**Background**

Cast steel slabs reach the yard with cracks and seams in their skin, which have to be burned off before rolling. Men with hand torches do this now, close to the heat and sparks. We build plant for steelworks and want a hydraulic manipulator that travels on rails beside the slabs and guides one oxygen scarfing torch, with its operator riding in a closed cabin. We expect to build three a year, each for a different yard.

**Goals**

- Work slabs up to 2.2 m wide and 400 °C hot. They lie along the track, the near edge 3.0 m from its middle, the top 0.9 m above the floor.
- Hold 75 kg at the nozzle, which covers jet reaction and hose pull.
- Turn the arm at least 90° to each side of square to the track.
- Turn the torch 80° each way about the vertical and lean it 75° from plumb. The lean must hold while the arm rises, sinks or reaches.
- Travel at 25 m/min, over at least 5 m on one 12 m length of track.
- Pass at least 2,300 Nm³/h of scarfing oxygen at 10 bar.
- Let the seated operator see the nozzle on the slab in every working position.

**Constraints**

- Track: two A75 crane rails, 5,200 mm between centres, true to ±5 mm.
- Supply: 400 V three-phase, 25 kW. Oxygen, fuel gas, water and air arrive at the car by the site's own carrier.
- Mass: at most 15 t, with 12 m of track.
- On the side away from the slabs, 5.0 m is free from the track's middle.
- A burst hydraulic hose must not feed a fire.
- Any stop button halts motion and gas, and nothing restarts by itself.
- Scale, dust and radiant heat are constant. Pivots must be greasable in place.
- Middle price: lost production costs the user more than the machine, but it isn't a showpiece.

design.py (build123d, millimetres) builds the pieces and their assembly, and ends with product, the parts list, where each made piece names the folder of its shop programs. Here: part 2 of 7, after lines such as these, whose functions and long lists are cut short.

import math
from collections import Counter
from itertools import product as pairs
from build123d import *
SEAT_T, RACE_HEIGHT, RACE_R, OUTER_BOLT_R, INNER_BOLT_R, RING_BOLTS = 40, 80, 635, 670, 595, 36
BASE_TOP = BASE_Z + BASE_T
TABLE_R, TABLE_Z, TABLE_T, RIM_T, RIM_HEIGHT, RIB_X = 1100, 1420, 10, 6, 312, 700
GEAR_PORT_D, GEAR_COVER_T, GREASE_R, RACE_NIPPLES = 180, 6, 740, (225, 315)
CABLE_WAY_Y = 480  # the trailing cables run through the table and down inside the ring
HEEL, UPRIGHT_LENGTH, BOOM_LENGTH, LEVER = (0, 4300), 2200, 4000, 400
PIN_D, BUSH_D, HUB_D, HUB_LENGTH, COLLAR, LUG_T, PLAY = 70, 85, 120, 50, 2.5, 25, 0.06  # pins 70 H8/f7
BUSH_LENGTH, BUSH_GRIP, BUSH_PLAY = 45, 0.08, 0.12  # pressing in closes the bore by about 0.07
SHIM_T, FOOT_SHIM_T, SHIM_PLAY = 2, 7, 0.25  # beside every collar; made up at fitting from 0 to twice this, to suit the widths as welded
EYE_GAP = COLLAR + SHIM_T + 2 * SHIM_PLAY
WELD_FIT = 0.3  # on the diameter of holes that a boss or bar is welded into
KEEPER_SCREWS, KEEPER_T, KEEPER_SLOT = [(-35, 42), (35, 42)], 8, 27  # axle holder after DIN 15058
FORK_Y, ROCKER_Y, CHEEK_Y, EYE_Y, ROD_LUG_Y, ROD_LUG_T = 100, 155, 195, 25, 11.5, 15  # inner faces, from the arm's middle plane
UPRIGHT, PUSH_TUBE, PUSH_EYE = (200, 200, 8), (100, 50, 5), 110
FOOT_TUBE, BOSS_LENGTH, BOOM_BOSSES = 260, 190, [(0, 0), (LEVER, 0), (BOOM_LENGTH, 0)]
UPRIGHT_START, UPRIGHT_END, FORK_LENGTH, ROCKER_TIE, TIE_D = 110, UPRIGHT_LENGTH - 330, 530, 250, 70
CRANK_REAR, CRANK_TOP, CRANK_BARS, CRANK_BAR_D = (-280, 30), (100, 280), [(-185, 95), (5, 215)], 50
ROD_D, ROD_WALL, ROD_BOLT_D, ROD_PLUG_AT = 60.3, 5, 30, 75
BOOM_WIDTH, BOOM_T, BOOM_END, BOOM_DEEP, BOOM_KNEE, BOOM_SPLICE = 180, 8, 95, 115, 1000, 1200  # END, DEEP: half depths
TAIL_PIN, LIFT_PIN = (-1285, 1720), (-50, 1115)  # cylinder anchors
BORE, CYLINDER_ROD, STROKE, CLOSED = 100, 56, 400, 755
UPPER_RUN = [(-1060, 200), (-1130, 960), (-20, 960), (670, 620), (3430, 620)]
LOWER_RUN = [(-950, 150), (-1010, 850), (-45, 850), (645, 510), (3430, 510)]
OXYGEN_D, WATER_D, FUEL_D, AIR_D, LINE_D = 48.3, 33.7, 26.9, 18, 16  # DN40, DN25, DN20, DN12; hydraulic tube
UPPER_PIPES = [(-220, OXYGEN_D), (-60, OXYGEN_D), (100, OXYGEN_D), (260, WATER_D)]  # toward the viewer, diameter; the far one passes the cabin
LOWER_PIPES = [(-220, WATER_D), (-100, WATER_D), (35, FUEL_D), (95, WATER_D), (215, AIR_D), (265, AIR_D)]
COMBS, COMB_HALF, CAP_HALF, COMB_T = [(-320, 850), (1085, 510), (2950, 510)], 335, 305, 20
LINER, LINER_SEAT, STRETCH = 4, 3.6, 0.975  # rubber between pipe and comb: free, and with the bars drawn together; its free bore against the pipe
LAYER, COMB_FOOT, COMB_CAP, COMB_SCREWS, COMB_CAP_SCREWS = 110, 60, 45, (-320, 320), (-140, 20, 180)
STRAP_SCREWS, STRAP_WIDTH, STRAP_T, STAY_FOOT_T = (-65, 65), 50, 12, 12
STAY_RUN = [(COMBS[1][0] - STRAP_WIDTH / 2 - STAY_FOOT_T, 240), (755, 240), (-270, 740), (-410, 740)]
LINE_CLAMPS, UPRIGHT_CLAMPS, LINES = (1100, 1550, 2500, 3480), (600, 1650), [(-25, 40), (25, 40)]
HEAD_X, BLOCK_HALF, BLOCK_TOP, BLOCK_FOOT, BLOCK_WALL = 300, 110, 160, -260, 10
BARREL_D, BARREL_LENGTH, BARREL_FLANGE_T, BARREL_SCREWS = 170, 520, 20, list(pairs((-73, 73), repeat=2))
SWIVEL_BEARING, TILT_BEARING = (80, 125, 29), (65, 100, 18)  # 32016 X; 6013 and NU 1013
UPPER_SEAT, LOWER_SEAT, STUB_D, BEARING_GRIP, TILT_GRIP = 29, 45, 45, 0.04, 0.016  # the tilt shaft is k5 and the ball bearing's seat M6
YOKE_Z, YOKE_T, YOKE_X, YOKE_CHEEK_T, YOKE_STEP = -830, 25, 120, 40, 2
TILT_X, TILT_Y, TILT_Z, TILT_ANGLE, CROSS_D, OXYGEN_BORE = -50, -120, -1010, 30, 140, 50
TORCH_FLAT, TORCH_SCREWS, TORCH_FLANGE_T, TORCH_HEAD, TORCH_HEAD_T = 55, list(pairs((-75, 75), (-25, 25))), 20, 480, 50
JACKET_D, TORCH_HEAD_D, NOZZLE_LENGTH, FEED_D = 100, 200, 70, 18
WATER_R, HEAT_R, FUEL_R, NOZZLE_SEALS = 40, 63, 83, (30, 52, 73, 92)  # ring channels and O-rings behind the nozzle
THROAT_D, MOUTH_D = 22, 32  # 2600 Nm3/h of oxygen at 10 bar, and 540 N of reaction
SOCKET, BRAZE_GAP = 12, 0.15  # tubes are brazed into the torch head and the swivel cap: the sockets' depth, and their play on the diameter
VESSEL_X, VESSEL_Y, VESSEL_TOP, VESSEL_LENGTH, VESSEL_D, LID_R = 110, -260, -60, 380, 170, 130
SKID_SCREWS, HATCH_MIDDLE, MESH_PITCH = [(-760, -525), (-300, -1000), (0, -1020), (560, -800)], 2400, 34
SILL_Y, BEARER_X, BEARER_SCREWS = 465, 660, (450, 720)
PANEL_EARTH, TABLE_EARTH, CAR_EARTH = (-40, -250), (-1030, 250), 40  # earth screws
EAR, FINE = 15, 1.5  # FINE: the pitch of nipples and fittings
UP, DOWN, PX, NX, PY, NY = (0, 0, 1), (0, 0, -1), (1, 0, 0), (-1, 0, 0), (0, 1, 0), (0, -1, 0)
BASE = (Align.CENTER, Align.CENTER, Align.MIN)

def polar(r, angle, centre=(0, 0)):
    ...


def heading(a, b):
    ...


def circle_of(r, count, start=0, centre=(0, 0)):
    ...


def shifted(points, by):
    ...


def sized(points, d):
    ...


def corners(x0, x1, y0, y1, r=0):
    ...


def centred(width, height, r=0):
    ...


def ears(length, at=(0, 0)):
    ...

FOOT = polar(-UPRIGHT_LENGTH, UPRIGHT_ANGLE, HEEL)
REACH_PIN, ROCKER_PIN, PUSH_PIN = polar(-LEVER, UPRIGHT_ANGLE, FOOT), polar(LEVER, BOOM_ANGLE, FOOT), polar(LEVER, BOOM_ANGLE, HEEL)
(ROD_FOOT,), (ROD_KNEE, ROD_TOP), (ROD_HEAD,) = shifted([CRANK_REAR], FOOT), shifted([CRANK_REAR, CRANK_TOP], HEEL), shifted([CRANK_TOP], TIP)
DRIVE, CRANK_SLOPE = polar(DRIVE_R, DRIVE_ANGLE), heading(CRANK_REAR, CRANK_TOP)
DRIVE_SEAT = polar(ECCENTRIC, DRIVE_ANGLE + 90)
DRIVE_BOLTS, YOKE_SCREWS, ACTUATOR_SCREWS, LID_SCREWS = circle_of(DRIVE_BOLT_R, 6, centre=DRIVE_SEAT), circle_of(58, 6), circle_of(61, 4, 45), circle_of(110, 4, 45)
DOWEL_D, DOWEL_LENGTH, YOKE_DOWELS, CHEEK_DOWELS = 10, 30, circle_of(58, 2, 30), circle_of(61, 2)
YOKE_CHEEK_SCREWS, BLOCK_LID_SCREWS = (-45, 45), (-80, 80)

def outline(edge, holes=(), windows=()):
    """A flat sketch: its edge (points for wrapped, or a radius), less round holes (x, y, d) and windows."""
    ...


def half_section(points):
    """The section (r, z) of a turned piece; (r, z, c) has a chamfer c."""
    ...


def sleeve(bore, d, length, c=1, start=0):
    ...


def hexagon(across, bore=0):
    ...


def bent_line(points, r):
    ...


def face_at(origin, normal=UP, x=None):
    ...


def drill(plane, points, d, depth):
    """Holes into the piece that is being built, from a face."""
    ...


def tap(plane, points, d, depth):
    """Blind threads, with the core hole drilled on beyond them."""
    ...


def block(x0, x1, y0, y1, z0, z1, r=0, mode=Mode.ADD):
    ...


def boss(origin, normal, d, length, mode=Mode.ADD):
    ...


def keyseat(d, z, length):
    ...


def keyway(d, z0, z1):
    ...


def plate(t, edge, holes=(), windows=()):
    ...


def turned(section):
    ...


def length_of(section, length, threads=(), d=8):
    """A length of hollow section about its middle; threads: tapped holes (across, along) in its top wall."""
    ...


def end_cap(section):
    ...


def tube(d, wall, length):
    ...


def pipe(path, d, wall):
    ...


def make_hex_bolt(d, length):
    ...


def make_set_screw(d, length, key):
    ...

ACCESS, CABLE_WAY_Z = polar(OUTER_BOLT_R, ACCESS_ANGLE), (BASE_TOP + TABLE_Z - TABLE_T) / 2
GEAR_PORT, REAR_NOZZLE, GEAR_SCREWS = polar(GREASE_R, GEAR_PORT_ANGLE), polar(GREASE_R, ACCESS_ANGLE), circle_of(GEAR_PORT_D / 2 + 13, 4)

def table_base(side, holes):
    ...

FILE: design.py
def make_front_base():  # the disc is wider than the laser's table: two halves
    return table_base(1, sized(shifted([DRIVE_SEAT], DRIVE), 210) + sized(shifted(DRIVE_BOLTS, DRIVE), 16) + [(*GEAR_PORT, GEAR_PORT_D)] + sized(shifted(GEAR_SCREWS, GEAR_PORT), 6))


def make_rear_base():
    return table_base(-1, [(*ACCESS, 50), (*REAR_NOZZLE, 16)])


def make_gear_cover():
    """Over the hand hole beside the pinion, where the teeth are inspected, and a lead wire is laid in them to gauge the mesh"""
    return plate(GEAR_COVER_T, GEAR_PORT_D / 2 + 25, [(0, 0, 16), *sized(GEAR_SCREWS, 6.6)])


def make_gear_nozzle():
    """A nipple with a tube, whose side holes lay grease along the ring's teeth as the table slews"""
    with BuildPart() as part:
        add(make_grease_nipple())
        boss((0, 0, 0), DOWN, 10, 172)
        drill(face_at((0, 0, 16)), [(0, 0)], 4, 184)
        drill(face_at((-5, 0, 0), NX, DOWN), [(z, 0) for z in (112, 137, 162)], 3, 5)
    return part.part


def make_table_rim():
    with BuildPart() as part:
        revolve(half_section([(TABLE_R - RIM_T, 0), (TABLE_R, 0), (TABLE_R, RIM_HEIGHT), (TABLE_R - RIM_T, RIM_HEIGHT)]), Axis.Z, 120)
    return part.part


def make_index_lug():
    return plate(20, [(0, 0), (45, 0), (45, 25), (0, 70)])


def make_table_rib():
    end = math.sqrt((TABLE_R - RIM_T) ** 2 - (RIB_X + 6) ** 2) - 10
    return plate(12, corners(CHEEK_Y + LUG_T, round(end), BASE_TOP, TABLE_Z - TABLE_T), windows=[[(CABLE_WAY_Y + y, CABLE_WAY_Z, 27) for y in (-45, 45)]])


def table_top(side, holes, windows=()):
    far = 2 * TABLE_R
    away = [(-far, -far), (far, -far), (far, 0), (0, 0), (0, CHEEK_Y + LUG_T), (-far, CHEEK_Y + LUG_T)]
    return plate(TABLE_T, TABLE_R - RIM_T, [(0, 0, 2 * RACE_R), *holes], [[(x, side * y) for x, y in away][::side], *windows])


def make_near_table_top():
    return table_top(-1, [(*DRIVE, 380), (*GEAR_PORT, GEAR_PORT_D + 70), *sized(SKID_SCREWS, 10)])


def make_far_table_top():
    return table_top(1, sized(pairs((-BEARER_X, BEARER_X), BEARER_SCREWS), 10) + [(*TABLE_EARTH, 6)], [corners(-935, -770, CABLE_WAY_Y - 62, CABLE_WAY_Y + 62, 30)])


ROD_SHELF, WELL_WALLS, TAIL_TIES = (-680, -500, ROD_FOOT[1] - 90), (-215, 115), [(-1170, 1530), (-760, 1440)]
# The welded table is too large for the mill. So the foot bosses are finished on the lathe and bolted in, and their spherical bearings line up with the pin;
# the table's other eyes are small weldments, which are bored before they go in
FOOT_BOSS_D, FOOT_BOSS_LENGTH, FOOT_FLANGE_D, FOOT_BOLTS = 150, 55, 230, circle_of(97, 6)
FOOT_BEARING, FOOT_RING, FOOT_GRIP, FOOT_KEEPER_SCREWS = (PIN_D, 105, 49), 40, 0.03, [(-50, 42), (50, 42)]  # GE 70 ES; FOOT_RING: the width of its outer ring
FOOT_SEAT = (FOOT_BEARING[2] + FOOT_RING) / 2


def make_foot_cheek():
    deck = TABLE_Z - TABLE_T
    keel = [(-465, BASE_TOP), (-330, 1150), (330, 1150), (465, BASE_TOP)]
    edge = [(-1060, BASE_TOP), *keel, (1060, BASE_TOP), (1060, deck), (150, deck), (*FOOT, 130), (-700, 2100), (-1060, deck + TABLE_T)]
    return plate(LUG_T, edge, [(*FOOT, FOOT_BOSS_D + WELD_FIT), (*REACH_PIN, 220), *sized(shifted(FOOT_BOLTS, FOOT), 16)])


def make_foot_boss():
    seat, spigot, flange, end = (FOOT_BEARING[1] - FOOT_GRIP) / 2, FOOT_BOSS_D / 2, FOOT_FLANGE_D / 2, FOOT_BOSS_LENGTH
    with BuildPart() as part:
        revolve(half_section([(seat, 0, 1), (spigot, 0, 1), (spigot, LUG_T), (flange, LUG_T, 1), (flange, end, 1), (45, end, 1), (45, FOOT_SEAT), (seat, FOOT_SEAT)]), Axis.Z)
        drill(face_at((0, 0, end)), FOOT_BOLTS, 17.5, end)
        tap(face_at((0, 0, end)), [(x, -y) for x, y in FOOT_KEEPER_SCREWS], 10, 22)
    return part.part


def make_foot_bearing():
    """The pin does not turn in it, so both rings are drawn as one solid"""
    bore, d, width = FOOT_BEARING
    start = FOOT_SEAT - FOOT_RING
    return turned(half_section([(bore / 2, 0, 1), (39, 0), (41.5, start), (d / 2, start, 1), (d / 2, FOOT_SEAT, 1), (41.5, FOOT_SEAT), (39, width), (bore / 2, width, 1)]))


def pin_holes(at):
    return [(*at, PIN_D), *sized(shifted(KEEPER_SCREWS, at), 10)]


def make_tail_lug():
    edge = [(-1060, BASE_TOP), (-650, BASE_TOP), (-650, 1500), (-900, 1620), (-1178, 1640, -18), (*TAIL_PIN, 80), (TAIL_PIN[0] - 80, 1620), (-1150, TABLE_Z + 10), (-1060, TABLE_Z + 10)]
    return plate(LUG_T, edge, pin_holes(TAIL_PIN) + sized(TAIL_TIES, CRANK_BAR_D + WELD_FIT))


def make_tail_tie():
    return plate(2 * (EYE_Y + LUG_T), CRANK_BAR_D / 2)


def make_well_wall():
    return plate(LUG_T, corners(-CHEEK_Y, CHEEK_Y, LIFT_PIN[1] - 80, TABLE_Z - TABLE_T))


def make_well_lug():
    return plate(LUG_T, corners(*WELL_WALLS, LIFT_PIN[1] - 80, LIFT_PIN[1] + 75), pin_holes(LIFT_PIN))


def make_rod_shelf():
    return plate(20, corners(*ROD_SHELF[:2], -CHEEK_Y, CHEEK_Y))


def make_rod_lug():
    return plate(ROD_LUG_T, [(-65, -90), (65, -90), (0, 0, 40)], [(0, 0, ROD_BOLT_D)])


# Pins and bushes. Each pair of eyes is left small and bored after welding; in a wide link the second is located from the first, as the mill has no line-boring bar

PIN_END, GREASE_CORE, ROCKER_HUB, FOOT_HALF = 16, 16 - FINE, FOOT_TUBE / 2 + EYE_GAP, CHEEK_Y + FOOT_BOSS_LENGTH
# The middles of the bushes, from the arm's middle plane
IN_BOOM, IN_FORK, IN_FOOT, IN_ROCKER = (end - BUSH_LENGTH / 2 for end in (BOSS_LENGTH / 2, FORK_Y + HUB_LENGTH, FOOT_TUBE / 2, ROCKER_HUB + HUB_LENGTH))


def pin(half, bushes=(), keeper=True):
    """half: from the arm's middle plane to the outer face of the lugs. Each end feeds grease to the bushes on its side."""
    end, r = half + PIN_END * keeper, (PIN_D - PLAY) / 2
    with BuildPart() as part:
        revolve(half_section([(0, -half), (r, -half, 1.5), (r, end, 1.5), (0, end)]), Axis.Z)
        for z, way in ((end, UP), (-half, DOWN)) if bushes else ():
            drill(face_at((0, 0, z), way), [(0, 0)], GREASE_CORE, abs(z) - min(bushes) + 5)
            drill(face_at((0, 0, z), way), [(0, 0)], 16, 30)
            drill(face_at((r, 0, 0), PX), [(0, way[2] * middle) for middle in bushes], 6, r)
        if keeper:
            block(-r, r, -r, -KEEPER_SLOT, half, half + KEEPER_T + 0.2, mode=Mode.SUBTRACT)
    return part.part


def make_foot_pin():
    return pin(FOOT_HALF, (IN_FOOT, IN_ROCKER))


def make_heel_pin():
    return pin(ROCKER_Y + LUG_T, (IN_BOOM, IN_FORK))


def make_rocker_pin():
    return pin(ROCKER_Y + LUG_T, (IN_FORK,))


def make_tip_pin():
    return pin(FORK_Y + LUG_T, (IN_BOOM,))


def make_push_pin():
    return pin(ROCKER_Y, (IN_BOOM,), keeper=False)


def make_reach_pin():
    return pin(FORK_Y + LUG_T)


def make_anchor_pin():
    return pin(EYE_Y + LUG_T)


def axle_holder(screws):
    half = screws[1][0] + 17
    return plate(KEEPER_T, corners(-half, half, -KEEPER_SLOT - 30, -KEEPER_SLOT, 3), [(x, -y, 11) for x, y in screws])


def make_keeper():
    return axle_holder(KEEPER_SCREWS)


def make_foot_keeper():
    return axle_holder(FOOT_KEEPER_SCREWS)


def make_grease_nipple():
    with BuildPart() as part:
        extrude(hexagon(22), 7)
        revolve(half_section([(0, -10), (8, -10), (8, 7), (5, 7), (5, 12), (8, 12), (8, 16, 1), (0, 16)]), Axis.Z)
    return part.part


def make_grease_bolt():
    with BuildPart() as part:
        add(make_hex_bolt(16, 35))
        revolve(half_section([(0, 10), (3, 10), (3, 13), (5, 13), (5, 16, 1), (0, 16)]), Axis.Z)
        drill(face_at((0, 0, -35), DOWN), [(0, 0)], 4, 43)
    return part.part


BUSH_BORE, BUSH_GROOVE = (PIN_D + BUSH_PLAY) / 2, (-BUSH_LENGTH / 2 + 4, -BUSH_LENGTH / 2 - 4)


def make_bush():
    r, (high, low) = (BUSH_D + BUSH_GRIP) / 2, BUSH_GROOVE
    return turned(half_section([(BUSH_BORE, -BUSH_LENGTH, 0.5), (r, -BUSH_LENGTH, 1), (r, 0), (52.5, 0), (52.5, COLLAR, 0.5), (BUSH_BORE, COLLAR, 1),
                                (BUSH_BORE, high), (BUSH_BORE + 1.5, high), (BUSH_BORE + 1.5, low), (BUSH_BORE, low)]))


def make_shim(t):
    return plate(t, 45, [(0, 0, PIN_D + 0.2)])


def make_hub():
    return turned(sleeve(BUSH_D, HUB_D, HUB_LENGTH))


def make_foot_tube():
    return turned(sleeve(BUSH_D, HUB_D, FOOT_TUBE))


def make_boom_boss():
    return turned(sleeve(BUSH_D, HUB_D, BOSS_LENGTH))


def make_eye_spacer():
    return turned(sleeve(PIN_D + 0.5, 90, FORK_Y - EYE_Y - SHIM_T - 2 * SHIM_PLAY))


def make_heel_cap():
    return turned(half_section([(8.75, 0), (68, 0, 1), (68, 36, 4), (20, 36), (20, 18), (8.75, 18)]))


# Upright, rocker, push rods and cylinders

def make_upright_tube():
    return length_of(UPRIGHT, UPRIGHT_END - UPRIGHT_START)


def make_upright_cap():
    return end_cap(UPRIGHT)


def make_upright_lever():
    return plate(LUG_T, [(-LEVER, 0, 80), (0, 0, 100), (450, -70), (450, 70), (0, 0, 100)], [(0, 0, HUB_D + WELD_FIT), *pin_holes((-LEVER, 0))])


def make_upright_fork():
    return plate(LUG_T, [(-FORK_LENGTH, -70), (0, 0, 95), (-FORK_LENGTH, 70)], [(0, 0, HUB_D + WELD_FIT)])


def make_lashing_lug():
    return plate(15, [(-32, 0), (32, 0), (0, 22, 18)], [(0, 22, 16)])


def make_rocker_plate():
    return plate(LUG_T, [(0, 0, 100), (LEVER, 0, 80)], [(0, 0, HUB_D + WELD_FIT), (ROCKER_TIE, 0, TIE_D + WELD_FIT), *pin_holes((LEVER, 0))])


def make_rocker_tie():
    return tube(TIE_D, 10, 2 * (ROCKER_Y + LUG_T))


def make_push_tube():
    return length_of(PUSH_TUBE, UPRIGHT_LENGTH - 2 * PUSH_EYE)


def make_push_eye():
    with BuildPart() as part:
        extrude(outline([(0, 0, 60), (PUSH_EYE, -PUSH_TUBE[0] / 2), (PUSH_EYE, PUSH_TUBE[0] / 2)], [(0, 0, BUSH_D)]), HUB_LENGTH)
    return part.part


def make_push_tie():
    return plate(10, centred(150, 2 * FORK_Y))


def make_cylinder_barrel():
    end = 120 + 60 + STROKE
    with BuildPart() as part:
        revolve(Rot(0, 90, 0) * half_section([(0, 95), (62.5, 95, 5), (62.5, end - 20), (68, end - 20), (68, end + 80, 4), (CYLINDER_ROD / 2 + 0.1, end + 80), (CYLINDER_ROD / 2 + 0.1, end),
                                              (BORE / 2, end), (BORE / 2, 120), (0, 120)]), Axis.X)
        extrude(outline([(0, 0, 70), (100, -50), (100, 50)], [(0, 0, PIN_D)]), EYE_Y - 0.5, both=True)
        block(130, 240, 55, 120, -40, 40, 4)
    return part.part


def make_cylinder_rod():
    piston = 120 - CLOSED
    with BuildPart() as part:
        revolve(Rot(0, 90, 0) * half_section([(0, piston), (BORE / 2 - 0.1, piston), (BORE / 2 - 0.1, piston + 60), (CYLINDER_ROD / 2, piston + 60), (CYLINDER_ROD / 2, -85), (0, -85)]), Axis.X)
        extrude(outline([(0, 0, 70), (-90, 35), (-90, -35)], [(0, 0, PIN_D)]), EYE_Y - 0.5, both=True)
    return part.part


# Levelling linkage

def make_crank_cheek():
    return plate(LUG_T, [(0, 0, 95), (*CRANK_BARS[1], 45), (*CRANK_BARS[0], 45)], pin_holes((0, 0)) + sized(CRANK_BARS, CRANK_BAR_D + WELD_FIT))


def make_crank_lug():
    """Drawn with its two eyes along x, about the heel pin."""
    eyes, bars = ([polar(math.hypot(*p), heading((0, 0), p) - CRANK_SLOPE) for p in points] for points in ((CRANK_REAR, CRANK_TOP), CRANK_BARS))
    return plate(ROD_LUG_T, [(*eye, 44) for eye in eyes], sized(eyes, ROD_BOLT_D) + sized(bars, CRANK_BAR_D + WELD_FIT))


def make_crank_bar():
    return plate(2 * (ROCKER_Y + LUG_T), CRANK_BAR_D / 2)


def make_rear_rod():
    return tube(ROD_D, ROD_WALL, UPRIGHT_LENGTH - 2 * (ROD_PLUG_AT + 15))


def make_top_rod():
    return tube(ROD_D, ROD_WALL, BOOM_LENGTH - 2 * (ROD_PLUG_AT + 15))


def make_rod_plug():
    return turned(half_section([(15, 0), (30, 0, 2), (30, 15), (25, 15), (25, 50, 1), (15, 50)]))


def make_rod_end():
    with BuildPart() as part:
        extrude(Plane.XZ * outline([(0, 0, 36.5), (15, 48), (-15, 48)], [(0, 0, ROD_BOLT_D)]), ROD_LUG_Y - 0.5, both=True)
        boss((0, 0, 45), UP, 30, 65)
    return part.part


ROD_GRIP = 2 * (ROD_LUG_Y + ROD_LUG_T)


def make_rod_bolt():
    r = (ROD_BOLT_D - PLAY) / 2
    with BuildPart() as part:
        revolve(half_section([(0, -ROD_GRIP - 30), (10, -ROD_GRIP - 30, 1.5), (10, -ROD_GRIP + 1), (r, -ROD_GRIP + 1, 1), (r, 0), (24, 0), (24, 12, 1.5), (0, 12)]), Axis.Z)
        for side in (-1, 1):
            block(*sorted((18 * side, 30 * side)), -30, 30, 3, 12, mode=Mode.SUBTRACT)
    return part.part


def make_rod_washer():
    return plate(4, 22, [(0, 0, 21)])


# Boom

def boom_half(x):
    """Half the boom's depth over its webs."""
    share = x / BOOM_KNEE if x < BOOM_KNEE else (BOOM_LENGTH - x) / (BOOM_LENGTH - BOOM_KNEE)
    return BOOM_END + (BOOM_DEEP - BOOM_END) * share


FLANGE_SET, HEEL_FLANGE, MAIN_FLANGE, DIAPHRAGMS = 6, (60, BOOM_KNEE), (BOOM_KNEE, BOOM_LENGTH - 60), (1900, 2800)
BOOM_INSIDE = BOOM_WIDTH - 2 * BOOM_T


def flange_line(span):
    return [(x, boom_half(x) - FLANGE_SET - BOOM_T) for x in span]


def strap_holes(comb):
    return sized(pairs((COMBS[comb][0],), STRAP_SCREWS), 13.5)


def make_heel_web():  # each web is two plates, as the laser's table is 3 m long
    splice = boom_half(BOOM_SPLICE)
    edge = [(0, 0, BOOM_END), (520, -boom_half(520)), (690, -165), (790, -boom_half(790)), (BOOM_KNEE, -BOOM_DEEP), (BOOM_SPLICE, -splice), (BOOM_SPLICE, splice), (BOOM_KNEE, BOOM_DEEP)]
    return plate(BOOM_T, edge, sized(BOOM_BOSSES[:2], HUB_D + WELD_FIT) + strap_holes(1))


def make_main_web():
    splice = boom_half(BOOM_SPLICE)
    return plate(BOOM_T, [(BOOM_SPLICE, splice), (BOOM_SPLICE, -splice), (BOOM_LENGTH, 0, BOOM_END)], [(BOOM_LENGTH, 0, HUB_D + WELD_FIT), *strap_holes(2)])


def make_heel_flange():
    return plate(BOOM_T, corners(0, math.dist(*flange_line(HEEL_FLANGE)), -BOOM_INSIDE / 2, BOOM_INSIDE / 2))


def make_main_flange():
    return plate(BOOM_T, corners(0, math.dist(*flange_line(MAIN_FLANGE)), -BOOM_INSIDE / 2, BOOM_INSIDE / 2))


def make_boom_diaphragm():
    return plate(BOOM_T, centred(BOOM_INSIDE, 170), [(0, 0, 70)])


def make_nut_plate():  # inside the web, behind a comb's strap
    return plate(10, centred(44, 164), sized(pairs((0,), STRAP_SCREWS), 12))


# Media pipes and their combs

def make_oxygen_pipe():
    return pipe(bent_line(UPPER_RUN, 150), OXYGEN_D, 2.6)


def make_heating_pipe():
    return pipe(bent_line(UPPER_RUN, 150), WATER_D, 2)


def make_water_pipe():
    return pipe(bent_line(LOWER_RUN, 100), WATER_D, 2)


def make_fuel_pipe():
    return pipe(bent_line(LOWER_RUN, 100), FUEL_D, 2)


def make_air_pipe():
    return pipe(bent_line(LOWER_RUN, 60), AIR_D, 1.5)


UNION_LENGTH, SHORT_UNION = 70, 15


def make_union(d, length=UNION_LENGTH):
    with BuildPart() as part:
        extrude(Pos(0, 0, -25) * hexagon(round(d) + 14), 30)
        boss((0, 0, 5), UP, d + 6, length - 5)
        drill(face_at((0, 0, -25), DOWN), [(0, 0)], d, 25)
        drill(face_at((0, 0, length)), [(0, 0)], d - 5, length)
    return part.part


def make_ferrule(d):
    """The blue sleeve that marks an oxygen hose, and is crimped over it on the union's tail."""
    return turned(sleeve(d + 6, d + 12, 50, 1, UNION_LENGTH - 35))


def comb(half, low, high, seats, through=(), tapped=()):
    with BuildPart() as part:
        extrude(outline(corners(-half, half, low, high), seats), COMB_T)
        top = face_at((0, high, COMB_T / 2), PY)
        if through:
            drill(top, [(x, 0) for x in through], 11, high - low)
        if tapped:
            tap(top, [(x, 0) for x in tapped], 10, 26)
    return part.part


LOWER_SEATS, UPPER_SEATS = ([(x, y, round(d + 2 * LINER_SEAT, 1)) for x, d in layer] for y, layer in ((0, LOWER_PIPES), (LAYER, UPPER_PIPES)))


def make_liner(d):
    bore, r = STRETCH * d / 2, d / 2 + LINER
    return turned(half_section([(bore, -3), (r + 2, -3), (r + 2, 0), (r, 0), (r, COMB_T), (r + 2, COMB_T), (r + 2, COMB_T + 3), (bore, COMB_T + 3)]))


def make_comb_foot():
    return comb(COMB_HALF, -COMB_FOOT, 0, LOWER_SEATS, tapped=COMB_SCREWS)


def make_comb_middle():
    return comb(COMB_HALF, 0, LAYER, LOWER_SEATS + UPPER_SEATS, COMB_SCREWS, COMB_CAP_SCREWS)


def make_comb_cap():
    return comb(CAP_HALF, LAYER, LAYER + COMB_CAP, UPPER_SEATS, COMB_CAP_SCREWS)


def make_comb_strap():
    return plate(STRAP_T, corners(-STRAP_WIDTH / 2, STRAP_WIDTH / 2, -90, COMBS[1][1] - COMB_FOOT), sized(pairs((0,), STRAP_SCREWS), 13.5))


STAY_D, STAY_Y, STAY_GUSSET = 48.3, BOOM_WIDTH / 2 + STRAP_T / 2, (150, 75, 6)


def make_comb_stay():
    return pipe(bent_line(STAY_RUN, 100), STAY_D, 3)


def make_stay_cap():
    return plate(3, STAY_D / 2 - 3.1)


def make_stay_foot():
    """The stay is welded to it all round, and it to the strap's edge from both sides."""
    return plate(STAY_FOOT_T, corners(-33, 33, -45, STAY_D / 2 + STAY_GUSSET[1] + 10, 8))


def make_stay_gusset():
    length, depth, t = STAY_GUSSET
    return plate(t, [(0, 0), (-length, 0), (-length, -6), (0, -depth)])


def make_stay_saddle():
    return plate(COMB_T, corners(-140, 140, STAY_RUN[-1][1], COMBS[0][1] - COMB_FOOT), sized(pairs((-STAY_Y, STAY_Y), (STAY_RUN[-1][1],)), STAY_D))


def make_line_clamp():
    with BuildPart() as part:
        extrude(outline(corners(-45, 45, 0, 60), sized(LINES, LINE_D)), 15, both=True)
    return part.part


BOOM_LINE, UPRIGHT_LINE = (LINE_CLAMPS[0] - 60, LINE_CLAMPS[-1] + 60), (UPRIGHT_CLAMPS[0] - 80, UPRIGHT_CLAMPS[-1] + 50)


def make_boom_line():
    return tube(LINE_D, 2, BOOM_LINE[1] - BOOM_LINE[0])


def make_upright_line():
    return tube(LINE_D, 2, UPRIGHT_LINE[1] - UPRIGHT_LINE[0])


# Head

BLOCK_REAR, BLOCK_FRONT, BLOCK_FLOOR = HEAD_X - BLOCK_HALF, HEAD_X + BLOCK_HALF, BLOCK_FOOT + LUG_T
BLOCK_BACK, CHEEK_PORT_X, CHEEK_PORT_Z = BLOCK_REAR + BLOCK_WALL - LUG_T, (-18, 18), (100, -60, -170)
ACTUATOR_PORTS = [face_at((x, 88, CHEEK_PORT_Z[-1] - BLOCK_FLOOR), PY) for x in CHEEK_PORT_X]
EXTENSION_NECK, EXTENSION_LENGTH = 45, 75  # from a port to its extension's hexagon and cone
# Grease for the swivel's upper bearing comes in by the floor's front edge, and for the lower one by the barrel's side
FLOOR_PORT, BARREL_PORT = face_at((BLOCK_HALF, 0, LUG_T / 2), PX), face_at((0, 1 - BARREL_D / 2, LOWER_SEAT + 20 - BARREL_LENGTH), NY)
WRIST_VALVES, WRIST_VALVES_AT, VESSEL_BRACKET_Z = (130, 110, 100), (HEAD_X, 25), -150
BURNER_CONTROL, BURNER_CONTROL_AT = (90, 70, 45), (170, -110)
HEAD_SCREWS = ears(WRIST_VALVES[0], WRIST_VALVES_AT) + ears(BURNER_CONTROL[0], BURNER_CONTROL_AT)


def make_head_cheek():
    edge = [(0, 0, 85), (120, -200), (BLOCK_REAR, BLOCK_FOOT), (BLOCK_FRONT, BLOCK_FOOT), (BLOCK_FRONT, BLOCK_TOP), (BLOCK_BACK, BLOCK_TOP)]
    ports = sized(shifted(pairs(CHEEK_PORT_X, CHEEK_PORT_Z), (HEAD_X, 0)), 22)
    with BuildPart() as part:
        extrude(outline(edge, pin_holes((0, 0)) + ports + sized(HEAD_SCREWS, 8)), LUG_T)
        tap(face_at((HEAD_X, BLOCK_TOP, LUG_T / 2), PY), [(x, 0) for x in BLOCK_LID_SCREWS], 8, 16)
    return part.part


def make_head_wall():
    return plate(BLOCK_WALL, corners(-FORK_Y, FORK_Y, BLOCK_FLOOR, BLOCK_TOP))


def make_head_back():
    """Carries the top rod's pull from the lugs to the cheeks."""
    return plate(LUG_T, corners(-FORK_Y, FORK_Y, BLOCK_FLOOR, BLOCK_TOP))

def make_head_floor():
    with BuildPart() as part:
        extrude(outline(centred(2 * BLOCK_HALF, 2 * FORK_Y), [(0, 0, 110), *sized(BARREL_SCREWS, 13.5)]), LUG_T)
        drill(FLOOR_PORT, [(0, 0)], 16, 14)
        drill(FLOOR_PORT, [(0, 0)], 6, BLOCK_HALF - 50)
    return part.part


def make_head_lid():
    screws = pairs(BLOCK_LID_SCREWS, (-FORK_Y - LUG_T / 2, FORK_Y + LUG_T / 2))
    return plate(8, centred(2 * BLOCK_HALF, 2 * (FORK_Y + LUG_T), 6), sized(screws, 9) + sized([(-20, -20), (20, -20)], 28) + [(0, FORK_Y + LUG_T, 110)])


def make_head_lug():
    return plate(ROD_LUG_T, [(BLOCK_BACK, -20), (BLOCK_BACK, BLOCK_TOP + 20), (*CRANK_TOP, 40)], [(*CRANK_TOP, ROD_BOLT_D)])


def make_swivel_actuator():
    with BuildPart() as part:
        extrude(outline(centred(180, 180, 15), sized(BARREL_SCREWS, 12)), 25)
        revolve(half_section([(0, 0), (80, 0), (80, 250, 6), (40, 250), (40, 310, 4), (0, 310)]), Axis.Z)
        extrude([port * outline(centred(36, 40)).face() for port in ACTUATOR_PORTS], -25)
        revolve(half_section([(0, 0), (40.1, 0), (40.1, 14.9), (50.1, 14.9), (50.1, 120.1), (0, 120.1)]), Axis.Z, mode=Mode.SUBTRACT)
        for port in ACTUATOR_PORTS:
            drill(port, [(0, 0)], 14, 15)
    return part.part


def make_port_extension():
    """Screwed into the actuator through the cheek: it and its hose are tightened outside the head"""
    with BuildPart() as part:
        revolve(half_section([(3, -12), (7, -12, 1), (7, 0), (9.5, 0), (9.5, EXTENSION_NECK + 12), (8, EXTENSION_NECK + 12), (8, EXTENSION_LENGTH), (3, EXTENSION_LENGTH)]), Axis.Z)
        extrude(Pos(0, 0, EXTENSION_NECK) * hexagon(22, 6), 12)
    return part.part


def make_actuator_output():
    with BuildPart() as part:
        revolve(half_section([(STUB_D / 2, 2, 1), (40, 2), (40, 15), (50, 15), (50, 120), (0, 120), (0, 100), (STUB_D / 2, 100)]), Axis.Z)
        keyway(STUB_D, 0, 100)
    return part.part


def make_swivel_barrel():
    r, seat, low = BARREL_D / 2, (SWIVEL_BEARING[1] - BEARING_GRIP) / 2, -BARREL_LENGTH
    with BuildPart() as part:
        revolve(half_section([(seat, low, 1), (r, low, 3), (r, 0, 1), (seat, 0, 1), (seat, -UPPER_SEAT), (57, -UPPER_SEAT), (57, low + LOWER_SEAT), (seat, low + LOWER_SEAT)]), Axis.Z)
        drill(BARREL_PORT.offset(1), [(0, 0)], 28, 1)
        drill(BARREL_PORT, [(0, 0)], 16, 14)
        drill(BARREL_PORT, [(0, 0)], 6, r - 50)
    return part.part


def make_barrel_flange():
    return plate(BARREL_FLANGE_T, centred(2 * BLOCK_HALF, 2 * BLOCK_HALF, 20), [(0, 0, BARREL_D + WELD_FIT), *sized(BARREL_SCREWS, 13.5)])


# Heights on the spindle, from the barrel's top
SPINDLE_FOOT, SPINDLE_SHOULDER, SPINDLE_NUT = YOKE_Z + YOKE_T - BLOCK_FOOT, -BARREL_LENGTH + LOWER_SEAT - SWIVEL_BEARING[2], SWIVEL_BEARING[2] - UPPER_SEAT
STUB_KEY, SPINDLE_KEY_AT, SPINDLE_THREAD, LOCK_WASHER_T = 80, LUG_T + 50, SPINDLE_NUT + 19, 1.5
TAB_SLOT = (SPINDLE_NUT + 21, 8, 50, 34)  # for the lock washer: its middle, width, length, and its floor's radius


def make_swivel_spindle():
    r, stub = (SWIVEL_BEARING[0] + BEARING_GRIP) / 2, STUB_D / 2 - 0.01
    with BuildPart() as part:
        revolve(half_section([(0, SPINDLE_FOOT), (75, SPINDLE_FOOT, 1), (75, SPINDLE_FOOT + 22, 1), (47.5, SPINDLE_FOOT + 22), (47.5, SPINDLE_SHOULDER, 1), (r, SPINDLE_SHOULDER),
                              (r, SPINDLE_SHOULDER + 35), (r - 1, SPINDLE_SHOULDER + 40), (r - 1, -UPPER_SEAT - 10), (r, -UPPER_SEAT - 5), (r, SPINDLE_NUT - 3, 1),
                              (37.5, SPINDLE_NUT - 3), (37.5, SPINDLE_THREAD, 1.5), (stub, SPINDLE_THREAD), (stub, LUG_T + 95, 1), (0, LUG_T + 95)]), Axis.Z)
        drill(face_at((0, 0, SPINDLE_FOOT), DOWN), YOKE_SCREWS, 12, 22)
        drill(face_at((0, 0, SPINDLE_FOOT + 22)), YOKE_DOWELS, DOWEL_D, 22)
        keyseat(STUB_D, SPINDLE_KEY_AT, STUB_KEY)
        middle, width, length, floor = TAB_SLOT
        with BuildSketch(Plane((floor, 0, middle), UP, PX)):
            SlotOverall(length, width)
        extrude(amount=10, mode=Mode.SUBTRACT)
    return part.part


def make_spindle_nut():
    with BuildPart() as part:
        revolve(sleeve(75, 98, 13), Axis.Z)
        with PolarLocations(49, 4):
            Box(7, 8, 13, align=BASE, mode=Mode.SUBTRACT)
    return part.part


def make_lock_washer():
    """One tab lies in the spindle's slot; another is bent up into the nut's once the bearings are set."""
    with BuildPart() as part:
        extrude(outline(50, [(0, 0, 75.2)]), LOCK_WASHER_T)
        block(TAB_SLOT[3] + 0.2, 40, -3.8, 3.8, 0, LOCK_WASHER_T)
        block(46, 47.5, -3.8, 3.8, LOCK_WASHER_T, 9)
    return part.part


def make_spindle_seal():
    return turned(sleeve(95, SWIVEL_BEARING[1], 12, 0.5))


def make_vessel_shell():
    return tube(VESSEL_D, 3, VESSEL_LENGTH)


GASKET_T, GASKET_SEAT = 2, 1.7  # free, and squeezed by the bolts
LID_Z = 12 + GASKET_SEAT


def lid_edge():
    return [p for a in (45, 135, 225, 315) for p in ((*polar(LID_R - 20, a), 20), (0, 0, 105))]


def make_vessel_flange():
    return plate(12, lid_edge(), [(0, 0, VESSEL_D - 16), *sized(LID_SCREWS, 10)])


def make_vessel_lid():
    return plate(10, lid_edge(), [(0, 0, 16), *sized(LID_SCREWS, 11)])


def make_vessel_gasket():
    return plate(GASKET_T, lid_edge(), [(0, 0, VESSEL_D - 16), *sized(LID_SCREWS, 11)])


def make_vessel_floor():
    return plate(10, VESSEL_D / 2 + 6, [(0, 0, 20)])


def make_vessel_bracket():
    reach = -VESSEL_Y - FORK_Y - LUG_T
    return plate(10, [(0, 0, VESSEL_D / 2 + 14), (90, reach), (-20, reach)], [(0, 0, VESSEL_D + WELD_FIT)])


def make_fitting(d, across, height):
    """A screwed-in valve or injector with a hexagon body."""
    with BuildPart() as part:
        extrude(hexagon(across), height)
        boss((0, 0, 0), DOWN, d, 10)
        boss((0, 0, height), UP, 0.6 * across, 20)
    return part.part


FILTER_X, FILTER_TOP, FILTER_LENGTH = -140, -120, 130


def make_air_filter():
    """Dries the air that goes to the powder injector; drawn about the vessel's axis, with its bracket."""
    with BuildPart() as part:
        block(FILTER_X, 0, -12, 12, FILTER_TOP - 18, FILTER_TOP - 12)
        boss((0, 0, 0), DOWN, VESSEL_D, VESSEL_LENGTH, Mode.SUBTRACT)
        add(Pos(FILTER_X, 0, FILTER_TOP) * turned(half_section([(0, -FILTER_LENGTH), (24, -FILTER_LENGTH, 12), (24, -30), (27, -30), (27, 0, 6), (0, 0)])))
    return part.part


# Wrist

YOKE_DROP = YOKE_Z + YOKE_STEP - TILT_Z
CAP_LENGTH, TILT_BODY, CHEEK_BORE = 70, 150, 92
YOKE_OUT = YOKE_X + YOKE_CHEEK_T
CHEEK_X = (TILT_X - YOKE_X - YOKE_CHEEK_T / 2, TILT_X + YOKE_X + YOKE_CHEEK_T / 2)
CHEEK_SCREWS, CHEEK_PINS = list(pairs(CHEEK_X, YOKE_CHEEK_SCREWS)), list(pairs(CHEEK_X, (0,)))
YOKE_SEATS = [(TILT_X - YOKE_OUT - 4, TILT_X - YOKE_X), (TILT_X + YOKE_X, TILT_X + YOKE_OUT + 4)]
# The right bearing is held both ways in its cheek and on the shaft, so the oxygen's thrust between shaft and cap closes there. The left one lets the shaft slide
TILT_SHOULDER, TILT_KEY_AT, SEAL_LAND, CIRCLIP = YOKE_X + 8, YOKE_OUT + 50, 60, (62, 2.5)
TILT_CLIP_AT = TILT_SHOULDER + TILT_BEARING[2]
# Grease comes in by the underside of each cheek, this far behind its outer face: on the left it crosses the rollers, on the right it meets the ball bearing's open side
TILT_PORTS = [face_at((0, -80, z), NY) for z in (7, 34.5)]
# One dowel is pressed into the left cheek and locates the tilt actuator. The other is pressed into the actuator, and stands in a slot of the cheek that points at the first
SLOT_DOWEL, LOCATING_DOWEL = CHEEK_DOWELS
DOWEL_SLOT, ACTUATOR_DOWEL_DEPTH = (12, DOWEL_D + 0.04, 15), 16  # the slot's length, width (E9) and depth
# Both of the spindle's dowels are pressed into its flange. One locates the yoke plate; the other stands in a slot of the plate that points at the first
YOKE_SLOT_DOWEL, YOKE_LOCATING_DOWEL = YOKE_DOWELS
YOKE_SLOT_ANGLE = heading(YOKE_LOCATING_DOWEL, YOKE_SLOT_DOWEL)
FEED_PIPES, FEED_CLAMP_X, FEED_RUN = (-50, 10, 70), -285, [(-243, YOKE_Z + YOKE_T + 28), (-330, YOKE_Z + YOKE_T + 28), (-520, YOKE_Z - 300), (-520, YOKE_Z + 230)]


def make_yoke_plate():
    """Both cheeks' seats and steps are milled in one set-up."""
    with BuildPart() as part:
        extrude(outline(corners(FEED_CLAMP_X - 25, TILT_X + YOKE_OUT, -80, 95, 10), sized(YOKE_SCREWS + CHEEK_SCREWS, 13.5) + sized([YOKE_LOCATING_DOWEL, *CHEEK_PINS], DOWEL_D)), YOKE_T)
        with BuildSketch(), Locations(YOKE_SLOT_DOWEL):
            SlotOverall(*DOWEL_SLOT[:2], rotation=YOKE_SLOT_ANGLE)
        extrude(amount=YOKE_T, mode=Mode.SUBTRACT)
        for x0, x1 in YOKE_SEATS:
            block(x0, x1, -80, 95, 0, YOKE_STEP, mode=Mode.SUBTRACT)
    return part.part


def cheek_edge(stock=0):
    """stock: on the top edge, which is milled in one set-up with the bearing's seat."""
    return [(0, 0, 80), (-TILT_Y + 70, YOKE_DROP - 30), (-TILT_Y + 70, YOKE_DROP + stock), (-TILT_Y - 70, YOKE_DROP + stock), (-TILT_Y - 70, YOKE_DROP - 4)]


def yoke_cheek(seat, screws, port, dowels=False):
    """Its outer face lies on z = 0."""
    top = face_at((-TILT_Y, YOKE_DROP, YOKE_CHEEK_T / 2), PY)
    with BuildPart() as part:
        extrude(outline(cheek_edge(), [(0, 0, CHEEK_BORE), *sized(screws, 8)]), YOKE_CHEEK_T)
        tap(top, [(x, 0) for x in YOKE_CHEEK_SCREWS], 12, 26)
        drill(top, [(0, 0)], DOWEL_D, 15)
        drill(face_at((0, 0, 0), DOWN), [(0, 0)], seat, YOKE_OUT - TILT_SHOULDER)
        drill(port, [(0, 0)], 6, 9)
        drill(port, [(0, 0)], 3, 82 - CHEEK_BORE / 2)
        if dowels:
            drill(face_at((0, 0, 0), DOWN), [LOCATING_DOWEL], DOWEL_D, 15)
            length, width, depth = DOWEL_SLOT
            with BuildSketch(), Locations(SLOT_DOWEL):
                SlotOverall(length, width)
            extrude(amount=depth, mode=Mode.SUBTRACT)
    return part.part


def make_yoke_cheek():
    return yoke_cheek(TILT_BEARING[1] - BEARING_GRIP, ACTUATOR_SCREWS, TILT_PORTS[0], dowels=True)


def make_right_yoke_cheek():
    return mirror(yoke_cheek(TILT_BEARING[1] - TILT_GRIP, CAP_SCREWS, TILT_PORTS[1]), Plane.YZ)


def make_tilt_nipple():
    """Its funnel takes only the pointed mouthpiece of the gun with oxygen-safe grease."""
    with BuildPart() as part:
        extrude(hexagon(7), 4)
        boss((0, 0, 0), DOWN, 6, 6)
        revolve(half_section([(0, 2), (2.5, 4), (0, 4)]), Axis.Z, mode=Mode.SUBTRACT)
    return part.part


def make_tilt_shaft():
    """Along z: the keyed stub at -z, the oxygen inlet at +z; the torch's seat faces -y."""
    r, groove, body, stub, end = (TILT_BEARING[0] + TILT_GRIP) / 2, CIRCLIP[0] / 2, YOKE_X - 2, STUB_D / 2 - 0.01, YOKE_OUT - 5
    clip, inlet = TILT_CLIP_AT + CIRCLIP[1] + 0.15, YOKE_OUT + 45
    seat = [(CROSS_D / 2, body, 2), (37.5, body), (37.5, TILT_SHOULDER), (r, TILT_SHOULDER), (r, TILT_CLIP_AT), (groove, TILT_CLIP_AT), (groove, clip), (r, clip), (r, end, 1)]
    with BuildPart() as part:
        revolve(half_section([(0, -YOKE_OUT - 95), (stub, -YOKE_OUT - 95, 1), (stub, -end), *((p[0], -p[1], *p[2:]) for p in seat[::-1]), *seat,
                              (SEAL_LAND / 2, end), (SEAL_LAND / 2, inlet, 1.5), (OXYGEN_BORE / 2, inlet), (OXYGEN_BORE / 2, -30), (0, -30)]), Axis.Z)
        block(-CROSS_D, CROSS_D, -CROSS_D, -TORCH_FLAT, -100, 100, mode=Mode.SUBTRACT)
        flat = Plane((0, -TORCH_FLAT, 0), UP, NY)
        drill(flat, [(0, 0)], OXYGEN_BORE - 4, TORCH_FLAT)
        tap(flat, TORCH_SCREWS, 12, 19)
        keyseat(STUB_D, -TILT_KEY_AT, STUB_KEY)
    return part.part


def make_tilt_bearing(rollers=False):
    """The outer ring with its balls, which run in a groove of the inner ring, or with its rollers, which slide along it."""
    _, d, width = TILT_BEARING
    balls = [(41.05, 13), (39.55, 11), (39.55, 7), (41.05, 5)]
    return turned(half_section([(41.05, 0), (d / 2, 0, 1), (d / 2, width, 1), (41.05, width), *([] if rollers else balls)]))


def make_tilt_bearing_ring(rollers=False):
    bore, _, width = TILT_BEARING
    groove = [(41, 4.95), (39.5, 6.95), (39.5, 11.05), (41, 13.05)]
    return turned(half_section([(bore / 2, 0, 1), (41, 0), *([] if rollers else groove), (41, width), (bore / 2, width, 1)]))


def make_circlip():
    bore, t = CIRCLIP
    return plate(t, 37.5, [(0, 0, bore)], [corners(-40, -20, -3, 3)])


def make_tilt_seal():
    r = CROSS_D / 2
    return turned(half_section([(r - 1.5, -10.5), (r + 5, -10.5), (r + 7, -4.5), (r + 1.5, -4.5), (r + 7, 0), (r + 5.5, 0), (r - 1.5, -4)]))


def make_tilt_actuator():
    with BuildPart() as part:
        revolve(half_section([(40.1, 0), (CROSS_D / 2 + 2, 0), (CROSS_D / 2 + 2, TILT_BODY - 20, 3), (48, TILT_BODY - 20), (48, TILT_BODY, 5), (0, TILT_BODY), (0, 120.1), (50.1, 120.1), (50.1, 14.9), (40.1, 14.9)]), Axis.Z)
        drill(face_at((0, 0, TILT_BODY - 20)), ACTUATOR_SCREWS, 9, TILT_BODY)
        drill(face_at((0, 0, 0), DOWN), CHEEK_DOWELS, DOWEL_D, ACTUATOR_DOWEL_DEPTH)
    return part.part


LOOP_D, LOOP_R, LOOP_SLOPE, PURGE_R, PURGE_BEND, CAP_SEALS = 60.3, 125, 24, 54, 67, (12, 28)
CAP_SCREWS, CAP_SOCKETS = circle_of(61, 4, LOOP_SLOPE + 45), [((0, 0), LOOP_D + BRAZE_GAP), (polar(PURGE_R, LOOP_SLOPE), FUEL_D + BRAZE_GAP)]
PURGE_Z, CAP_SPIGOT, CAP_BORE, CAP_GROOVE = sum(CAP_SEALS) / 2, YOKE_OUT - TILT_CLIP_AT - 0.1, SEAL_LAND / 2 + 0.2, SEAL_LAND / 2 + 2.5
CAP_RINGS = [(CAP_SEALS[1], 4), (PURGE_Z, 6), (CAP_SEALS[0], 4)]  # grooves in its bore: middle and width
PURGE_PORTS = [Plane((*polar(CROSS_D / 2 + 2, angle), PURGE_Z), UP, (*polar(1, angle), 0)) for angle in (LOOP_SLOPE, LOOP_SLOPE + 180)]


def make_swivel_cap():
    """The rotary seal through which the scarfing oxygen enters the tilt shaft. Its spigot closes the bearing's seat.
    Air sweeps the groove between its two O-rings: it comes in by a plugged drilling, and leaves by an orifice opposite."""
    bore, spigot = CAP_BORE, (TILT_BEARING[1] - 0.1) / 2
    grooves = [p for z, width in CAP_RINGS for p in ((bore, z + width / 2), (CAP_GROOVE, z + width / 2), (CAP_GROOVE, z - width / 2), (bore, z - width / 2))]
    with BuildPart() as part:
        revolve(half_section([(bore, 0, 1), (45, 0), (45, -CAP_SPIGOT), (spigot, -CAP_SPIGOT, 1), (spigot, 0), (CROSS_D / 2 + 2, 0, 1), (CROSS_D / 2 + 2, CAP_LENGTH, 1),
                              (25, CAP_LENGTH), (25, 48), (bore, 48), *grooves]), Axis.Z)
        face = face_at((0, 0, CAP_LENGTH))
        drill(face, CAP_SCREWS, 9, CAP_LENGTH)
        for at, d in CAP_SOCKETS:
            drill(face, [at], d, SOCKET)
        drill(face, [polar(PURGE_R, LOOP_SLOPE)], 8, CAP_LENGTH - PURGE_Z + 4)
        for port in PURGE_PORTS:
            drill(port, [(0, 0)], 5, CROSS_D / 2)
            drill(port, [(0, 0)], 6, 9)
    return part.part


def make_purge_orifice():
    with BuildPart() as part:
        add(make_set_screw(6, 6, 3))
        drill(face_at((0, 0, 0)), [(0, 0)], 0.8, 6)
    return part.part


LOOP_START, LOOP_END, PURGE_END, LOOP_WALL = 30, -330, -250, 4
BRANCHES, BRANCH_D = (-115, -200, -285), 30  # along the loop's return leg, for the three hoses


def loop_line(y, r, end):
    """From the floor of a socket in the cap, y from its axis."""
    with BuildLine() as path:
        Line((-SOCKET, y), (LOOP_START, y))
        JernArc((LOOP_START, y), PX, r, 180)
        Line((LOOP_START, y + 2 * r), (end, y + 2 * r))
    return path.wire()


def make_oxygen_loop():
    with BuildPart() as part:
        add(pipe(loop_line(0, LOOP_R, LOOP_END), LOOP_D, LOOP_WALL))
        drill(face_at((0, 2 * LOOP_R + LOOP_D / 2, 0), PY), [(x, 0) for x in BRANCHES], BRANCH_D, LOOP_D / 2)
    return part.part


def make_loop_cap():
    return plate(6, LOOP_D / 2)


def make_purge_loop():
    return pipe(loop_line(PURGE_R, PURGE_BEND, PURGE_END), FUEL_D, 2)


def make_branch_union():
    """About the axis of the pipe that it is welded on, which runs along x"""
    with BuildPart() as part:
        boss((0, 0, 0), UP, 44, LOOP_D / 2 + UNION_LENGTH)
        extrude(Pos(0, 0, LOOP_D / 2 + 25) * hexagon(55), 25)
        drill(face_at((0, 0, 0), DOWN), [(0, 0)], BRANCH_D, LOOP_D / 2 + UNION_LENGTH)
        boss((-30, 0, 0), PX, LOOP_D, 60, Mode.SUBTRACT)
    return part.part


def make_feed_pipe():
    return pipe(bent_line(FEED_RUN, 45), FUEL_D, 2)


def make_feed_clamp():
    with BuildPart() as part:
        extrude(outline(corners(-75, 93, 0, 56), sized(pairs(FEED_PIPES, (28,)), FUEL_D)), 15, both=True)
    return part.part


# Torch: z runs from the tilt axis to the nozzle

TORCH_TOP = TORCH_FLAT + TORCH_FLANGE_T
NOZZLE_AT, GROOVE, SEAL_R = TORCH_HEAD + TORCH_HEAD_T, (4, 2.3), 32
# Water comes down a tube beside the jacket, crosses the head, runs round the nozzle both ways, and rises inside the jacket to the outlet
WATER_ANGLE, WATER_BORE, WATER_CHANNEL, WATER_OUT_Z = 225, 10, (12, 26), TORCH_TOP + 50
FEEDS = [(120, FUEL_R, 9), (75, HEAT_R, 9), (WATER_ANGLE, WATER_R, WATER_BORE)]  # fuel, heating oxygen, water: the tube's angle, its channel's radius, the drilling between them
TUBE_R, TUBE_STEP, TUBE_LUG_Z, TUBE_LUG_T = 75, 25, 205, 8
LANCE_RUN = [(122, TORCH_TOP + 70), (122, NOZZLE_AT + 35), (85, NOZZLE_AT + 72)]
LANCE_ANGLES, IGNITER_ANGLE, LANCE_LUGS, LANCE_LUG_T, LANCE_EYE = (25, 155), 315, (220, 390), 12, 19


def make_torch_flange():
    with BuildPart() as part:
        extrude(outline(centred(190, 116, 20), [(0, 0, OXYGEN_BORE), *sized(TORCH_SCREWS, 13.5)]), TORCH_FLANGE_T)
        extrude(outline(SEAL_R + GROOVE[0] / 2, [(0, 0, 2 * SEAL_R - GROOVE[0])]), GROOVE[1], mode=Mode.SUBTRACT)
    return part.part


def make_oxygen_tube():
    return tube(60.3, 5, TORCH_HEAD - TORCH_TOP)


def make_water_jacket():
    with BuildPart() as part:
        extrude(outline(JACKET_D / 2, [(0, 0, JACKET_D - 6)]), TORCH_HEAD - TORCH_TOP)
        drill(face_at((0, -JACKET_D / 2, 0), NY, UP), [(WATER_OUT_Z - TORCH_TOP, 0)], FEED_D, 10)
    return part.part


def make_water_outlet():
    return tube(FEED_D, 1.5, 50)


GAS_RUN = [(0, TORCH_HEAD + SOCKET), (0, TORCH_TOP + 300), (TUBE_STEP, TORCH_TOP + 230), (TUBE_STEP, TORCH_TOP + 80)]  # it steps out to leave room for its union


def make_torch_tube():
    return pipe(bent_line(GAS_RUN, 45), FEED_D, 1.5)


def make_tube_lug():
    """Takes the hose's pull off the brazed socket, and lets the tube slide as it warms"""
    reach = TUBE_R + TUBE_STEP
    return plate(TUBE_LUG_T, [(30, -17), (reach, 0, 17), (30, 17)], [(0, 0, JACKET_D), (reach, 0, FEED_D + 0.4)])


def slant_hole(start, end, d):
    """A drilling through two points, run on past both."""
    way = (end - start).normalized()
    boss(start - way * d / 2, way, d, (end - start).length + d, Mode.SUBTRACT)


FEED_WAYS = [(Vector(*polar(TUBE_R, angle), SOCKET), Vector(*polar(r, angle), TORCH_HEAD_T), d) for angle, r, d in FEEDS]


def make_torch_head():
    r = TORCH_HEAD_D / 2
    with BuildPart() as part:
        revolve(half_section([(OXYGEN_BORE / 2, 0), (r - 4, 0, 2), (r - 4, 22), (r, 22, 1.5), (r, TORCH_HEAD_T, 1.5), (OXYGEN_BORE / 2, TORCH_HEAD_T)]), Axis.Z)
        drill(face_at((0, 0, SOCKET)), [polar(TUBE_R, angle) for angle, *_ in FEEDS], FEED_D + BRAZE_GAP, SOCKET)
        drill(face_at((0, 0, TORCH_HEAD_T)), [polar(-WATER_R, WATER_ANGLE)], WATER_BORE, TORCH_HEAD_T)
        for feed_way in FEED_WAYS:
            slant_hole(*feed_way)
    return part.part


NOZZLE_RIM, NOZZLE_FACE, THROAT_Z, GAS_CHANNEL = 16, 32, (30, 36), (10, 6)
NOZZLE_RINGS = [(r, *GROOVE) for r in NOZZLE_SEALS] + [(HEAT_R, *GAS_CHANNEL), (FUEL_R, *GAS_CHANNEL), (WATER_R, *WATER_CHANNEL)]
# Each port, from the face to its channel. The fuel leans in further than the heating oxygen, so the two meet 30 ahead of the face
PORTS = [(Vector(*polar(r - (NOZZLE_FACE - GAS_CHANNEL[1]) * math.tan(math.radians(lean)), angle), NOZZLE_FACE), Vector(*polar(r, angle), GAS_CHANNEL[1]))
         for r, lean in ((HEAT_R, 12), (FUEL_R, 30)) for angle in range(15, 360, 30)]


def make_nozzle():
    """Copper, water-cooled: the scarfing oxygen leaves by the middle; heating oxygen and fuel by two rings of ports, and mix outside."""
    with BuildPart() as part:
        revolve(half_section([(OXYGEN_BORE / 2, 0), (97, 0, 1), (97, NOZZLE_RIM), (89, NOZZLE_RIM), (89, NOZZLE_FACE), (51, NOZZLE_FACE), (32, NOZZLE_LENGTH),
                              (MOUTH_D / 2, NOZZLE_LENGTH), (THROAT_D / 2, THROAT_Z[1]), (THROAT_D / 2, THROAT_Z[0])]), Axis.Z)
        for r, width, depth in NOZZLE_RINGS:
            extrude(outline(r + width / 2, [(0, 0, 2 * r - width)]), depth, mode=Mode.SUBTRACT)
        for port in PORTS:
            slant_hole(*port, 3)
    return part.part


def make_nozzle_nut():
    r, end = TORCH_HEAD_D / 2, NOZZLE_RIM + 10
    with BuildPart() as part:
        revolve(half_section([(r, -24), (r + 10, -24, 1.5), (r + 10, end, 4), (89.5, end), (89.5, NOZZLE_RIM), (r - 1.6, NOZZLE_RIM), (r - 1.6, 10), (r, 10)]), Axis.Z)
        for angle in range(45, 360, 90):
            drill(Plane((*polar(r + 10, angle), NOZZLE_RIM + 3), UP, (*polar(1, angle), 0)), [(0, 0)], 5, 8)
    return part.part


def make_lance():
    return pipe(bent_line(LANCE_RUN, 50), FEED_D, 2)


# The igniter is a pilot burner. Its mixer draws air into fuel gas from the torch's own feed; a gap of 3 inside its mouth lights this, and a rod there proves the flame,
# which crosses the fuel and oxygen jets 50 ahead
PILOT_RUN, PILOT_THREAD = [LANCE_RUN[0], (LANCE_RUN[0][0], NOZZLE_AT + 45), (75, NOZZLE_AT + 67)], 12
MIXER_LENGTH, MIXER_TURN, TEE_LENGTH, TEE_TURN, PILOT_TAIL = 30, 210, 35, 140, face_at((30, 0, 20), PX)


def make_igniter():
    path = Plane.XZ * bent_line(PILOT_RUN, 30)
    with BuildPart() as part:
        sweep(Plane(path @ 0, z_dir=path % 0) * outline(FEED_D / 2), path)
        extrude(Plane(path @ 1, z_dir=path % 1) * outline(5, [(0, 0, 4)]), -20, mode=Mode.SUBTRACT)
    return part.part
